Subject: Chain wrench for our trade counters

Hello,

We run a chain of plumbers' merchants and want our own chain wrench. Our customers are fitters who work on pipes close to walls, where a jawed wrench won't go round. We expect to sell 30,000 a year.

It has to turn steel pipe from 3/4 in (26.9 mm outside) to 2 in (60.3 mm), and filter housings up to 90 mm. There is often only 15 mm between pipe and wall. Fitters change between tightening and loosening all the time, so that mustn't mean taking the chain off the pipe. They wear gloves and need to pull the chain snug with one finger.

Allow for a 300 N pull at the end of the handle. Nothing may stay bent after it on any pipe in that range. With the same pull, and the hand where it naturally sits, we want at least 50 N m on a 2 in pipe.

The tool body must fit a 310 mm drawer, and the whole wrench should weigh no more than 0.65 kg. It also hangs on 10 mm hooks in the van, often wet and dirty, so the part in the hand mustn't rust.

We can pay about 18 dollars each, ex works. The maker is a hand-tool forge with a small press shop. It has no precision grinding to spare for small parts, and assembly is done by hand at bench presses.

Please send us a design that we can take to them.

Regards,
Purchasing, hand tools

**Design reasoning**

**What the brief turns into**

The pull is 300 N, but the chain feels far more. The head rocks on the teeth that touch the pipe, and the chain holds it back on a short arm. The worst case is 3/4 in pipe with the rear jaw driving. There the hand's arm is about 25 times the chain's, so the chain load is 300 × 25 = 7.5 kN. On 2 in pipe I estimate 3.5 kN. I size the chain, its anchor and the hook for 7.5 kN.

**1. One head with two jaws, so that reversing needs no unhooking**

A single jaw drives one way only, and the fitter would have to unhook the wrench and turn it over. I put two convex toothed jaws side by side with a hollow between them. The fitter shifts the head from one jaw to the other with the chain still hooked.

Each jaw has a 24 mm radius and six grooves at 2.7 mm pitch. The teeth lean 18° away from the hollow, the way each jaw drives.

**2. A one-piece forged handle**

Separate toothed cheeks bolted to a bar would add pieces, bolts and bench time to an 18 dollar tool, and the bolts would have to carry the chain load. Cutting the whole handle from 17 mm plate needs no forging die. But a shank 17 mm thick instead of 9 mm adds about 0.25 kg, which takes the wrench to at least 0.8 kg against a limit of 0.65 kg.

So the handle is a drop forging in 42CrMo4. The head is 17 mm thick and the shank 9 mm, with a ramp between them. A panel 2 mm deep in each face leaves a 5 mm web and saves about 65 g. At the neck, 300 N × 0.1925 m = 57.8 N m on a section modulus of about 360 mm³ gives 160 MPa, which is low for this steel.

**3. Length set by torque and drawer**

The body is 279 mm long. A hand centred 40 mm from the end is 191 mm from the anchor pin. With the rear jaw driving, the centre of a 2 in pipe comes no further back than level with that pin. The torque is then at least 300 N × 0.191 m = 57 N m.

**4. A plate chain whose pins stand out**

A stock roller or leaf chain has pins that end close to its plates, so a hook has nothing to hold. The middle of every pin that could be hooked is covered by plates, so a single central hook can't reach it either. I therefore make a leaf chain with 16 mm pins. They stand out 4.85 mm on each side of a 6.3 mm stack, and a forked hook catches both ends.

The pitch is 12.7 mm. At 9.5 mm, eyes in the same layer would have to shrink to about 8.6 mm to clear each other. That leaves 7.8 mm² beside the holes of two inner plates, or 960 MPa. With 11.8 mm eyes the section is 17.4 mm² and the stress 430 MPa.

A longer pitch sets the loop too coarsely. A pin needs an estimated 7.7 mm of slack to pass the hook's tips, so a hooked loop can have up to 12.7 + 7.7 = 20.4 mm. I estimate that the rocking head takes up at least 21 mm.

There are 28 links. On 90 mm work the path from anchor to hook is about 301 mm, and the last pin is 27 × 12.7 = 343 mm from the anchor.

**5. A pin that is thick where it bends**

A hooked pin is a short beam. The prongs carry 3.75 kN at each end, centred 5.75 mm from its middle. If the inner plates pull it, a plain 4.5 mm pin sees 3.75 kN × 5.0 mm / 8.95 mm³ = 2,100 MPa, which is above its yield of about 1,500 MPa.

A 5.9 mm collar in the middle brings that down to 930 MPa. The highest nominal stress is then where the collar steps down to 5.32 mm, 1.85 mm from the middle: 3.75 kN × 3.90 mm / 14.8 mm³ = 990 MPa. Radii of 0.5 mm and 1 mm blend the steps.

**6. Joints without grinding**

The outer plates must grip the pins, but hole and pin each vary by ±0.045 mm. A plain press fit could come out loose. A rolled knurl stands 0.18 mm over the 5.3 mm hole at its crests, and still 0.09 mm at the worst limits. The pin is hardened to 52 HRC and the outer plate to only 40 HRC, so the knurl cuts in.

Inner plates have 6.0 mm holes and turn on the collar with 0.1 mm of play.

**7. Anchor, heel and hook**

- The first two outer plates straddle a 3.0 mm web in the head, with 0.15 mm on each side. The anchor pin works in double shear: 7.5 kN / (2 × 22.2 mm²) = 170 MPa.
- The rear corner of the head is a round heel of 6 mm radius, the same as the waist of the plates. Under load the first link beds on it instead of on an edge.
- The groove between the prongs is 7.0 mm wide for the 6.3 mm stack. The hook's seats are 4.8 mm for the 4.5 mm pin ends. The hook opens toward the handle, so chain tension pulls the pin to the closed end.

**Making, at 30,000 wrenches a year**

- **Handle:** rolled to a preform, drop forged, trimmed, normalised and descaled. This asks for a parting plane at mid thickness, 5° of outside draft and rounded edges. Jaws and nose are broached in one stroke and the hook in another, so both seats align. Web, heel, anchor hole and groove are milled. The handle is then hardened to 48 HRC, polished, nickel-chrome plated and baked.
- **Plates:** 840,000 outer, and as many inner and end plates together. All are pierced, shaved and blanked from 1.5 mm strip, hardened, tumbled and blackened. They share one outline, and only the hole punches change.
- **End plates:** the free hole is 4.8 mm, so it can't go on a collar by mistake.
- **Pins:** 840,000, cropped from wire, upset in the middle, knurled by rolling, hardened, tumbled and oiled.
- **Bought:** a plated split ring, 30 mm outside and 26.4 mm inside, for the finger.

**Assembly**

1. Press the pins into the lower outer plates, to a stop.
2. Lay these pairs of pins in a row. Drop two inner plates over the facing pins of neighbouring pairs, and the end plates on the last pin.
3. Press on the upper outer plates to a stack height of 6.3 mm, so the joints stay free. Leave the first link open.
4. Lower the handle's web over the first pin and press on the last outer plate.
5. Wind the ring into the free hole.
6. Oil the chain and proof load it in both directions.

**Check against the brief**

| Target | Verdict |
|---|---|
| Pipe from 3/4 to 2 in | To be tested for grip and slack take-up |
| Work up to 90 mm | To be tested for grip; the chain is long enough, 343 mm for a 301 mm path |
| 15 mm behind the pipe | Met: the chain is 11.8 mm high |
| Reversing with the chain on | Missed with the hook's mouth straight down, see the hook below; otherwise to be tested, there are two jaws |
| Gloved finger | To be tested; the ring is 26.4 mm inside |
| Nothing bent at 300 N | To be tested with thicker pins, see below; the nominal stresses worked out above are below yield, but on 3/4 in pipe the notch factor of about 1.6 at the collar's step gives 990 × 1.6 = 1,580 MPa, above the pin's 1,500 MPa |
| 50 N m on 2 in pipe | The lever gives at least 57 N m; to be tested for grip |
| 310 mm drawer | Met: 279 mm |
| 0.65 kg | Met: 0.55 kg |
| 10 mm hook | Met: 15 mm hole |
| No rust in the hand | To be tested; the handle is plated |
| 18 dollars | Not costed; one plate outline, no grinding and a one-piece handle serve it |

**A loop that can open and a pin that tires**

- The hook has no keeper. A slack loop with the hook's mouth straight down can drop its pin, and the wrench can fall. It needs a sprung keeper that a gloved finger can work; that adds a piece, and the slack it needs has to be tested.
- Full pulls on 3/4 in pipe in the worse direction tire the hooked pin. I estimate cracks after about 5,000. A pin that breaks can throw the fitter's hand against the wall, so the pins must be thicker at their steps, by an amount to be worked out and fatigue tested; wider holes then leave less steel in the plates. Thicker ends also need more slack to pass the hook's tips, with only 21 − 20.4 = 0.6 mm to spare, so slack take-up must be tested with these pins.

The model that follows still has the open hook and the thinner pins. Both changes hold up its release.

Weak spots that I accept:

- On 1/2 in pipe, below the range, a full pull just yields the radius of the pin that lies on the nose.
- The teeth have only the handle's own hardness.
- The chain's plates are only blackened and its pins are bare, so it depends on oil.

design.py (build123d, millimetres) builds the pieces and their assembly, and ends with product, the parts list, where each made piece names the folder of its shop programs.

FILE: design.py
"""Reversible chain wrench: a forged handle with two toothed jaws and a forked hook, and a leaf chain with long pins."""

from cmath import phase, rect
from itertools import accumulate
from math import acos, degrees, radians, sqrt, tan

from build123d import *


# Chain
PITCH = 12.7
PLATE_H, PLATE_T, WAIST_R = 11.8, 1.5, 6  # leaf chain laced two and two
SIDE_PLAY = 0.15  # between an outer plate and the two inner ones
STACK = 4 * PLATE_T + 2 * SIDE_PLAY
PIN_D, PIN_L, PIN_EDGE = 4.5, 16, 0.4
DIMPLE_D, DIMPLE_FLOOR, DIMPLE_DEPTH = 2.6, 2, 0.3
OUTER_HOLE, INNER_HOLE = 5.3, 6
RING_HOLE = 4.8  # the free hole of the two end plates
COLLAR_D, COLLAR_L = INNER_HOLE - 0.1, 2.8  # the inner plates turn on it
SHOULDER_R, FOOT_R = 0.5, 1  # a hooked pin bends, so both steps are blended; the outer plates are pressed to the stack's height, their tumbled edge on the shoulder's radius
KNURL_D, KNURL_TO = OUTER_HOLE + 0.02, 3  # a straight knurl on each side of the collar, drawn at its mean size: its crests stand 0.08 higher and cut into the plate
KNURL_FROM = COLLAR_L / 2 + sqrt(SHOULDER_R**2 - (SHOULDER_R - (COLLAR_D - KNURL_D) / 2) ** 2)
PRESS_BAND = [-0.045, 0.045]  # on the shaved hole, and on the pin before its knurl is rolled
LEAD_IN = (KNURL_D - PIN_D) / 2  # a cone that leads the plate on, and centres the chain between the prongs
LAID = [219, 254, 280, 260, 263, 269, 270, 260, 261, 282, 280, 263, 231, 172,
        95, 80, 93, 96, 92, 88, 89, 91, 85, 88, 76, 98, 65, 89]

# Pull ring: a split ring of two turns
RING_D, RING_WIRE, RING_T, RING_GAP, RING_STEP = 30, 1.8, 1, 0.04, 40  # a lighter wire than a key ring's, so that it swings in its hole
RING_HEADING, RING_LIFT, RING_LEAN, RING_REACH, RING_SPLIT = 78, 16, 61, 13.85, 60
CHAIN_Z = 9.8

# Handle: the anchor pin is the origin, the shank lies along -y and the dies part at z = 0
HEAD_T, SHANK_T = 17, 9
DRAFT, INNER_DRAFT, EDGE_R, RIM_R, FLOOR_R = 5, 10, 2, 1, 1.5
SHANK_X, SHANK_TAPER, END_Y, END_W = 12.5, 1.25, -218.5, 25
NECK_FRONT, NECK_BACK = (-12, 16), (-7, 120)  # y and radius where the shank's edges turn into the head
RAMP_FROM, RAMP_TO, RAMP_R = -26, 2, 40
BEVEL_AT, BEVEL_HEADING, BEVEL_SLOPE = (13, 42.5), -9, 18  # both faces fall away toward the nose
HANG_D = 15
PANEL_FROM, PANEL_TO, PANEL_RIM, PANEL_CORNER = -207, -39.5, 3.6, 3
PANEL_DEPTH, PANEL_DRAFT = 2, 20  # the same panel underneath
HOOK_CORNERS = [(15.2, 27, 10), (16.2, 33.3, 3), (22.8, 33.3, 3), (23.3, 42.4, 4.5)]  # x, y, radius, as forged

# Anchor pockets, web and heel
POCKET_HEADING, POCKET_D, POCKET_FLOOR_D = 232, 18.5, 15
LUG_R, LUG_FILLET, LUG_RUN_OUT = 6.5, 6.3, 50  # the web ends in a round lug that clears the second link
WEB_T, FORGED_WEB_T, ANCHOR_HOLE = 2 * PLATE_T, STACK, INNER_HOLE
HEEL_R, HEEL_AT, HEEL_HEADING = WAIST_R, PLATE_H / 2 + WAIST_R, 143
HEEL_FROM, HEEL_FLAT = 205, 6  # where its arc starts, and the flat from there to the last tooth

# Jaws: x runs along them toward the nose, y toward the work
JAWS_HEADING = 60
JAWS = Location((14.5, 16.5), JAWS_HEADING)
JAW_X, JAW_R, HOLLOW_R = 13.7, 24, 7.5
JAW_FROM, JAW_TO, FIRST_GROOVE, TOOTH_STEP, TOOTH_LAND = -17, 35, -13, 6.5, 0.25  # angles on a jaw's arc, from its crown outward
GROOVES, ROOT_R, FLANK_L, TOOTH_LEAN = 6, 0.2, 3, 18  # each jaw's teeth lean away from the hollow, the way it drives
NOSE_FROM, NOSE_R, NOSE_HEADING, NOSE_L = 20, 3, -21, 21  # a flat on which the pin before the hooked one bears
FORGED_JAWS = [(24.3, 23.3, 3), (15, 26.3, 20), (5.9, 24.3, 3), (0, 18.2, 6), (-5.9, 24.3, 3), (-15, 26.3, 20), (-27.5, 21.4, 6.5)]  # x, y, radius, with stock for the broach

# Hook: open, with its lip parallel to the throat, so that a slack pin lies on the lip
SEAT, SEAT_D = Vector(18.3, 36.4), PIN_D + 0.3
THROAT_HEADING, THROAT_L, THROAT_R, RUN_OUT_HEADING = 261, 10.5, 6, 292
LIP_L, TIP_R, TIP_ARC = 0.3, 0.8, 135
GROOVE_W = 7  # 0.7 wider than the stack of plates
GROOVE_FLOOR = Location((15.3, 23.5), -47)

# The chain at work
SWING, LINK_BEND = (201, 244), 124  # headings between which the first link swings; how far the others fold
LOOP_LINKS, LOOP_BENDS = 16, 10.5  # links from the first one to the nose, and those of them that lie on a 2 in pipe, 60.3 across
SLACK, TAUT, HOOKED, TAIL = 235, SWING[0], -67, -70  # headings of the first link, the hooked link and the free end
OVER_NOSE, ON_NOSE = Vector(8, 60), Vector(22, 45.1)  # the pin before the hooked one, as the tail is drawn in
HAND, PULL = 300, 7500  # newtons on the handle, and in the chain when the rear jaw then drives a 3/4 in pipe


def way(length, heading):
    return Vector(length, 0).rotate(Axis.Z, heading)


def shank_edge(side, y, inset=0):
    return SHANK_X + side * (END_W / 2 - inset - (y - END_Y) * tan(radians(SHANK_TAPER))), y


def recess(outline, top, depth, angle, radius):
    """What a die sinks into a face: drafted walls and a rounded floor."""
    with BuildPart() as sunk:
        with BuildSketch(Plane.XY.offset(top)):
            add(outline)
        extrude(amount=-depth)
        draft(sunk.faces().filter_by(Plane.XY, reverse=True), Plane.XY.offset(top), -angle)
        fillet(sunk.edges().group_by(Axis.Z)[0], radius)
    return sunk.part


def pocket_outline():
    with BuildSketch() as slot:
        SlotCenterPoint(way(POCKET_D / 2, POCKET_HEADING), (0, 0), POCKET_D)
    return slot.sketch


def panel_outline():
    with BuildSketch() as panel:
        with BuildLine():
            corners = [shank_edge(side, y, PANEL_RIM) for side, y in ((-1, PANEL_TO), (-1, PANEL_FROM), (1, PANEL_FROM), (1, PANEL_TO))]
            edge = FilletPolyline(corners, radius=PANEL_CORNER)
            TangentArc(edge @ 1, edge @ 0, tangent=edge % 1)
        make_face()
    return panel.sketch


def make_forging():
    corners = [(*shank_edge(1, NECK_BACK[0]), NECK_BACK[1]), *HOOK_CORNERS,
               *[(*tuple((JAWS * Pos(x, y)).position)[:2], r) for x, y, r in FORGED_JAWS], (*shank_edge(-1, NECK_FRONT[0]), NECK_FRONT[1])]
    with BuildPart() as forging:
        with BuildSketch():
            with BuildLine():
                edge = FilletPolyline(shank_edge(1, END_Y), *[c[:2] for c in corners], shank_edge(-1, END_Y), radius=[c[2] for c in corners])
                TangentArc(edge @ 1, edge @ 0, tangent=edge % 1)
            make_face()
        extrude(amount=HEAD_T / 2)
        draft(forging.faces().filter_by(Plane.XY, reverse=True), Plane.XY, DRAFT)
        with BuildSketch(Plane.YZ):  # the shank is thinner than the head
            with BuildLine():
                ramp = FilletPolyline((END_Y - END_W, SHANK_T / 2), (RAMP_FROM, SHANK_T / 2), (RAMP_TO, HEAD_T / 2), (RAMP_TO + RAMP_R, HEAD_T / 2), radius=RAMP_R)
                Polyline(ramp @ 1, (END_Y - END_W, HEAD_T), ramp @ 0)
            make_face()
        extrude(amount=2 * END_W, both=True, mode=Mode.SUBTRACT)
        with Locations((SHANK_X, END_Y)):  # hanging hole
            Cone(HANG_D / 2, HANG_D / 2 + SHANK_T * tan(radians(INNER_DRAFT)), SHANK_T, align=(Align.CENTER, Align.CENTER, Align.MIN), mode=Mode.SUBTRACT)
        walls = forging.faces().filter_by(lambda face: abs(face.normal_at().Z) < 0.5)
        fillet([edge for edge in walls.edges() if edge.bounding_box().min.Z > 1], EDGE_R)
        add(recess(panel_outline(), SHANK_T / 2, PANEL_DEPTH, PANEL_DRAFT, RIM_R), mode=Mode.SUBTRACT)
        fillet(forging.faces().filter_by(Plane.XY).sort_by(Axis.Z)[2].inner_wires().sort_by(SortBy.LENGTH)[-1].edges(), RIM_R)
        add(recess(pocket_outline(), HEAD_T / 2, (HEAD_T - FORGED_WEB_T) / 2, INNER_DRAFT, FLOOR_R), mode=Mode.SUBTRACT)
        fillet(forging.edges(Select.NEW), RIM_R)
        split(bisect_by=Plane(Pos(*BEVEL_AT, HEAD_T / 2) * Rot(Z=BEVEL_HEADING) * Rot(X=-BEVEL_SLOPE)), keep=Keep.BOTTOM)
        mirror(about=Plane.XY)
    return forging.part


def tooth_grooves(side):
    """The right-angled grooves of the rear (-1) or front (1) jaw: each at its root, with its flanks along x and y."""
    grooves = []
    for k in range(GROOVES):
        middle = 90 - side * (FIRST_GROOVE + k * TOOTH_STEP)
        flank = middle - 45 - side * TOOTH_LEAN
        a, b = (Vector(side * JAW_X, 0) + way(JAW_R, middle + s * (TOOTH_STEP - TOOTH_LAND) / 2) for s in (1, -1))
        grooves.append(JAWS * Location(b - way((b - a).dot(way(1, flank)), flank), flank))
    return grooves


def waste(line, *corners):
    """What is cut away between a line and some corners outside the head."""
    with BuildSketch() as stock:
        with BuildLine():
            add(line)
            Polyline(line @ 1, *corners, line @ 0)
        make_face()
    return stock.sketch


def jaw_profile():
    """Over the rear jaw, the hollow and the front jaw, and along the nose."""
    with BuildLine() as jaws:
        rear = CenterArc((-JAW_X, 0), JAW_R, 90 + JAW_TO, JAW_FROM - JAW_TO)
        front = CenterArc((JAW_X, 0), JAW_R, 90 - JAW_FROM, JAW_FROM - NOSE_FROM)
        RadiusArc(rear @ 1, front @ 0, -HOLLOW_R)
        corner = JernArc(front @ 1, front % 1, NOSE_R, NOSE_HEADING - JAWS_HEADING + NOSE_FROM)
        nose = Line(corner @ 1, corner @ 1 + corner % 1 * NOSE_L)
    side, back = JAW_X + JAW_R, 3 * JAW_R
    stock = JAWS * waste(jaws.wire(), (side, (nose @ 1).Y), (side, back), (-side, back), (-side, (rear @ 0).Y))
    with BuildSketch() as profile:
        add(stock)
        with Locations(tooth_grooves(-1) + tooth_grooves(1)):
            RectangleRounded(FLANK_L, FLANK_L, ROOT_R, align=Align.MIN)
    return profile.sketch


def hook_profile():
    """From the back of the head up the throat, round the seat and round the hook's tip."""
    throat, lip = (SEAT + way(SEAT_D / 2, THROAT_HEADING + side * 90) for side in (-1, 1))
    knee = throat + way(THROAT_L, THROAT_HEADING)
    with BuildLine() as hook:
        flank = FilletPolyline(knee + way(THROAT_L, RUN_OUT_HEADING), knee, throat, radius=THROAT_R)
        TangentArc(throat, lip, tangent=flank % 1)
        land = Line(lip, lip + way(LIP_L, THROAT_HEADING))
        tip = JernArc(land @ 1, land % 1, TIP_R, TIP_ARC)
        run_out = Line(tip @ 1, tip @ 1 + tip % 1 * SEAT_D)
    back = SEAT.X + 2 * HEAD_T
    return waste(hook.wire(), (back, (run_out @ 1).Y), (back, (flank @ 0).Y))


def by_heel(from_anchor, from_heel):
    """The point in the pocket's mouth at these distances from the anchor and from the heel's centre."""
    return way(from_anchor, HEEL_HEADING + degrees(acos((from_anchor**2 + HEEL_AT**2 - from_heel**2) / (2 * from_anchor * HEEL_AT))))


def lug_line():
    """From the neck round the lug and the heel to the rear jaw."""
    heel, blend = way(HEEL_AT, HEEL_HEADING), by_heel(LUG_R + LUG_FILLET, HEEL_R + LUG_FILLET)
    with BuildLine() as lug:
        eye = RadiusArc(way(LUG_R, SWING[1]), blend.normalized() * LUG_R, LUG_R)
        JernArc(eye @ 0, -(eye % 0), LUG_FILLET, -LUG_RUN_OUT)
        hollow = TangentArc(eye @ 1, heel + (blend - heel).normalized() * HEEL_R, tangent=eye % 1)
        arc = TangentArc(hollow @ 1, heel + way(HEEL_R, HEEL_FROM), tangent=hollow % 1)
        Line(arc @ 1, arc @ 1 + arc % 1 * HEEL_FLAT)
    return lug.wire()


def pocket_line():
    """From the neck round the first link's eye and out over the heel."""
    start, corner = way(POCKET_FLOOR_D / 2, POCKET_HEADING + 90), by_heel(POCKET_FLOOR_D / 2, HEEL_R)
    with BuildLine() as pocket:
        wall = Line(start + way(POCKET_D / 2, POCKET_HEADING), start)
        TangentArc(start, corner, tangent=wall % 1)
        RadiusArc(corner, way(HEEL_AT, HEEL_HEADING) + way(HEEL_R, POCKET_HEADING), HEEL_R)
    return pocket.wire()


def make_handle():
    mouth = way(2 * PITCH, POCKET_HEADING - 20)
    profiles, pocket = [jaw_profile(), hook_profile(), waste(lug_line(), mouth)], waste(pocket_line(), mouth)
    with BuildPart() as handle:
        add(make_forging())
        with BuildSketch():  # jaws, teeth, nose, hook, lug and heel
            add(profiles)
        extrude(amount=HEAD_T, both=True, mode=Mode.SUBTRACT)
        with Locations(GROOVE_FLOOR):  # the chain lies between the two prongs
            Box(4 * HEAD_T, 2 * HEAD_T, GROOVE_W, align=(Align.CENTER, Align.MIN, Align.CENTER), mode=Mode.SUBTRACT)
        for side in (1, -1):  # the faces of the web
            with BuildSketch(Plane.XY.offset(side * WEB_T / 2)):
                add(pocket)
            extrude(amount=side * HEAD_T, mode=Mode.SUBTRACT)
        Hole(ANCHOR_HOLE / 2)
    return handle.part


def plate(*holes):
    waist_y = sqrt((PLATE_H / 2 + WAIST_R) ** 2 - (PITCH / 2) ** 2)
    with BuildPart() as link_plate:
        with BuildSketch():
            Rectangle(PITCH, waist_y * PLATE_H / (PLATE_H / 2 + WAIST_R))
            with GridLocations(0, 2 * waist_y, 1, 2):
                Circle(WAIST_R, mode=Mode.SUBTRACT)
            for side, hole in zip((-1, 1), holes):
                with Locations((side * PITCH / 2, 0)):
                    Circle(PLATE_H / 2)
                    Circle(hole / 2, mode=Mode.SUBTRACT)
        extrude(amount=PLATE_T)
    return link_plate.part


def make_outer_plate():
    return plate(OUTER_HOLE, OUTER_HOLE)


def make_inner_plate():
    return plate(INNER_HOLE, INNER_HOLE)


def make_end_plate():
    return plate(INNER_HOLE, RING_HOLE)


def pin_line():
    """From the collar over the knurl and the cone to the middle of one end."""
    end = PIN_L / 2
    with BuildLine() as steps:
        shoulder = RadiusArc((COLLAR_D / 2, COLLAR_L / 2), (KNURL_D / 2, KNURL_FROM), SHOULDER_R)
        knurl = Line(shoulder @ 1, (KNURL_D / 2, KNURL_TO))
        shank = FilletPolyline(knurl @ 1, (PIN_D / 2, KNURL_TO + LEAD_IN), (PIN_D / 2, end - PIN_EDGE), radius=FOOT_R)
        Polyline(shank @ 1, (PIN_D / 2 - PIN_EDGE, end), (DIMPLE_D / 2, end), (DIMPLE_FLOOR / 2, end - DIMPLE_DEPTH), (0, end - DIMPLE_DEPTH))
    return steps.wire()


def make_pin():
    steps = pin_line()
    with BuildPart() as pin:
        with BuildSketch(Plane.XZ):
            with BuildLine():
                add(steps)
                Polyline(steps @ 1, (0, 0), (COLLAR_D / 2, 0), steps @ 0)
            make_face()
        revolve(axis=Axis.Z)
        mirror(about=Plane.XY)
    return pin.part


def make_pull_ring():
    def section(angle, rise):
        return Plane.XZ.rotated((0, 0, angle)) * Pos((RING_D - RING_WIRE) / 2, (rise - 0.5) * (RING_T + RING_GAP)) * RectangleRounded(RING_WIRE, RING_T, 0.45 * RING_T, mode=Mode.PRIVATE)

    turns = [section(RING_STEP / 2 + 2, 0), section(RING_STEP / 2, 1)]
    step = [section((k / 6 - 0.5) * RING_STEP, (k / 6) ** 2 * (3 - k / 3)) for k in range(7)]
    with BuildPart() as ring:
        for turn in turns:
            revolve(turn, Axis.Z, 358 - RING_STEP)
        loft(step)
    return ring.part


def wrapped(first, lead, nose, hook, tail):
    """Headings of the links when the chain runs straight for `lead` links, round the pipe to a pin at `nose`, and on to the hook."""
    bends = [min(max(k - lead, 0), LOOP_BENDS) for k in range(LOOP_LINKS)]
    span = complex(nose.X, nose.Y) - rect(PITCH, radians(first))

    def chord(bend):
        return sum(rect(PITCH, -radians(k * bend)) for k in bends)

    bend = min((k / 100 for k in range(1500, 2500)), key=lambda bend: abs(abs(chord(bend)) - abs(span)))
    start = degrees(phase(span / chord(bend))) % 360
    return [first, *[start - k * bend for k in bends], hook] + [tail] * (len(LAID) - LOOP_LINKS - 2)


if __name__ == "__main__":
    eyes = list(accumulate((way(PITCH, heading) for heading in LAID), initial=Vector(0, 0, CHAIN_Z)))
    links = [Location((a + b) / 2, heading) for a, b, heading in zip(eyes, eyes[1:], LAID)]
    hung = Location(eyes[-1], RING_HEADING) * Rot(Y=-RING_LIFT) * Rot(X=RING_LEAN) * Pos(RING_REACH, 0) * Rot(Z=RING_SPLIT)
    outer, inner, end_plate, pin = make_outer_plate(), make_inner_plate(), make_end_plate(), make_pin()
    assembly = Compound(children=[
        Location(eyes[0]) * make_handle(),  # Handle-1
        *[link * Pos(Z=z) * outer for link in links[::2] for z in (-STACK / 2, STACK / 2 - PLATE_T)],  # Outer plate
        *[link * Pos(Z=z) * inner for link in links[1:-1:2] for z in (-PLATE_T, 0)],  # Inner plate
        *[links[-1] * Pos(Z=z) * end_plate for z in (-PLATE_T, 0)],  # End plate
        *[Location(eye) * pin for eye in eyes[:-1]],  # Pin
        hung * make_pull_ring(),  # Pull ring-1
    ])

    count = len(LAID)
    odd, even = range(1, count, 2), range(2, count + 1, 2)

    def copies(piece, numbers):
        return [f"{piece}-{k}" for k in numbers]

    def bends(headings):
        return [b - a for a, b in zip([0] + headings, headings)]

    def pose(headings, seconds, ring=0):
        links = {f"pin {k}": round(now - laid, 2) for k, (now, laid) in enumerate(zip(bends(headings), bends(LAID)), 1)}
        return {"move": links | {"ring.turn": ring}, "seconds": seconds}

    limits = [SWING] + [(-LINK_BEND, LINK_BEND)] * (count - 1)
    seated = SEAT - way(PITCH, HOOKED)
    strokes = [2, 1.5, 1.25, 1.5, 2, 2.5, 3, 3.5, 3, 2.5] * 2

    product = {
        "name": "Reversible chain wrench",
        "yearly": 30000,
        "pieces": {
            "Handle": {"folder": "handle", "material": "alloy steel 42CrMo4", "finish": "chrome"},
            "Outer plate": {"folder": "outer_plate", "material": "alloy steel 42CrMo4", "finish": "#3a5563 blackened steel"},
            "Inner plate": {"folder": "inner_plate", "material": "alloy steel 42CrMo4", "finish": "#3a5563 blackened steel"},
            "End plate": {"folder": "end_plate", "material": "alloy steel 42CrMo4", "finish": "#3a5563 blackened steel"},
            "Pin": {"folder": "pin", "material": "alloy steel 42CrMo4", "finish": "steel"},
            "Pull ring": {"bought": "split ring 30, inside 26.4, wire 1.8 x 1", "material": "spring steel, nickel plated", "finish": "nickel", "grams": 2.2},
        },
        "bodies": {
            "handle": ["Handle-1"],
            **{f"link {k}": copies("Outer plate", (k, k + 1)) + copies("Pin", (k, k + 1)) for k in odd},
            **{f"link {k}": copies("Inner plate", (k - 1, k)) for k in even[:-1]},
            f"link {count}": copies("End plate", (1, 2)),
            "ring": ["Pull ring-1"],
        },
        "joins": [[f"Pin-{k + a}", f"Outer plate-{k + b}", "press"] for k in odd for a in (0, 1) for b in (0, 1)],
        "joints": [{"name": f"pin {k}", "type": "hinge", "on": f"link {k - 1}" if k > 1 else "handle", "moves": f"link {k}", "at": eyes[k - 1], "axis": [0, 0, 1],
                    "range": [low - laid, high - laid], "limp": True} for k, ((low, high), laid) in enumerate(zip(limits, bends(LAID)), 1)]
        + [{"name": "ring", "type": "ball", "on": f"link {count}", "moves": "ring", "at": eyes[-1], "axis": [0, 0, 1], "slack": True}],
        "order": [
            {"put": copies("Outer plate", odd)},
            {"put": copies("Pin", range(1, count + 1)), "from": [0, 0, 1], "travel": PIN_L},
            {"put": copies("Inner plate", odd[:-1]) + ["End plate-1"], "from": [0, 0, 1], "travel": PIN_L},
            {"put": copies("Inner plate", even[:-1]) + ["End plate-2"], "from": [0, 0, 1], "travel": PIN_L},
            {"put": copies("Outer plate", even[1:]), "from": [0, 0, 1], "travel": PIN_L},  # the first link stays open
            {"put": ["Handle-1"], "from": [0, 0, 1], "travel": HEAD_T + PIN_L},  # its web drops over the first pin's collar
            {"put": ["Outer plate-2"], "from": [0, 0, 1], "travel": HEAD_T},
            {"put": ["Pull ring-1"], "in_place": "wound"},
        ],
        "show": [
            pose(wrapped(SLACK, 1.5, OVER_NOSE, 0, 10), 1.8, ring=-70),
            pose(wrapped(TAUT, 2.5, ON_NOSE, -50, -50), 1, ring=-40),
            pose(wrapped(TAUT, 2.5, ON_NOSE, -110, -55), 0.5, ring=40),
            pose(wrapped(TAUT, 2.5, seated, HOOKED, TAIL), 0.5),
            *[pose(wrapped(TAUT, lead, seated, HOOKED, TAIL), 0.15) | {"steady": True} for lead in strokes],
        ],
        "stands": False,
        "tolerances": {
            "Pin": {"features": [{"at": [KNURL_D / 2, 0, side * (KNURL_FROM + KNURL_TO) / 2], "size": PRESS_BAND} for side in (-1, 1)]},
            "Outer plate": {"features": [{"at": [side * PITCH / 2, 0, PLATE_T / 2], "size": PRESS_BAND} for side in (-1, 1)]},
        },
        "spec": {"grams": 550, "loads": [
            {"on": "Handle-1", "newtons": HAND, "way": [1, 0, 0], "at": [SHANK_X, END_Y, CHAIN_Z]},
            {"on": "Handle-1", "newtons": PULL, "way": way(1, HOOKED + 180), "at": SEAT + (0, 0, CHAIN_Z)},  # the hook
            {"on": "Pin-12", "newtons": PULL, "way": way(1, LAID[10]), "at": eyes[11]},  # the pin that lies in it
            {"on": "Pin-1", "newtons": PULL, "way": way(1, TAUT), "at": eyes[0]},  # the anchor
        ]},
    }
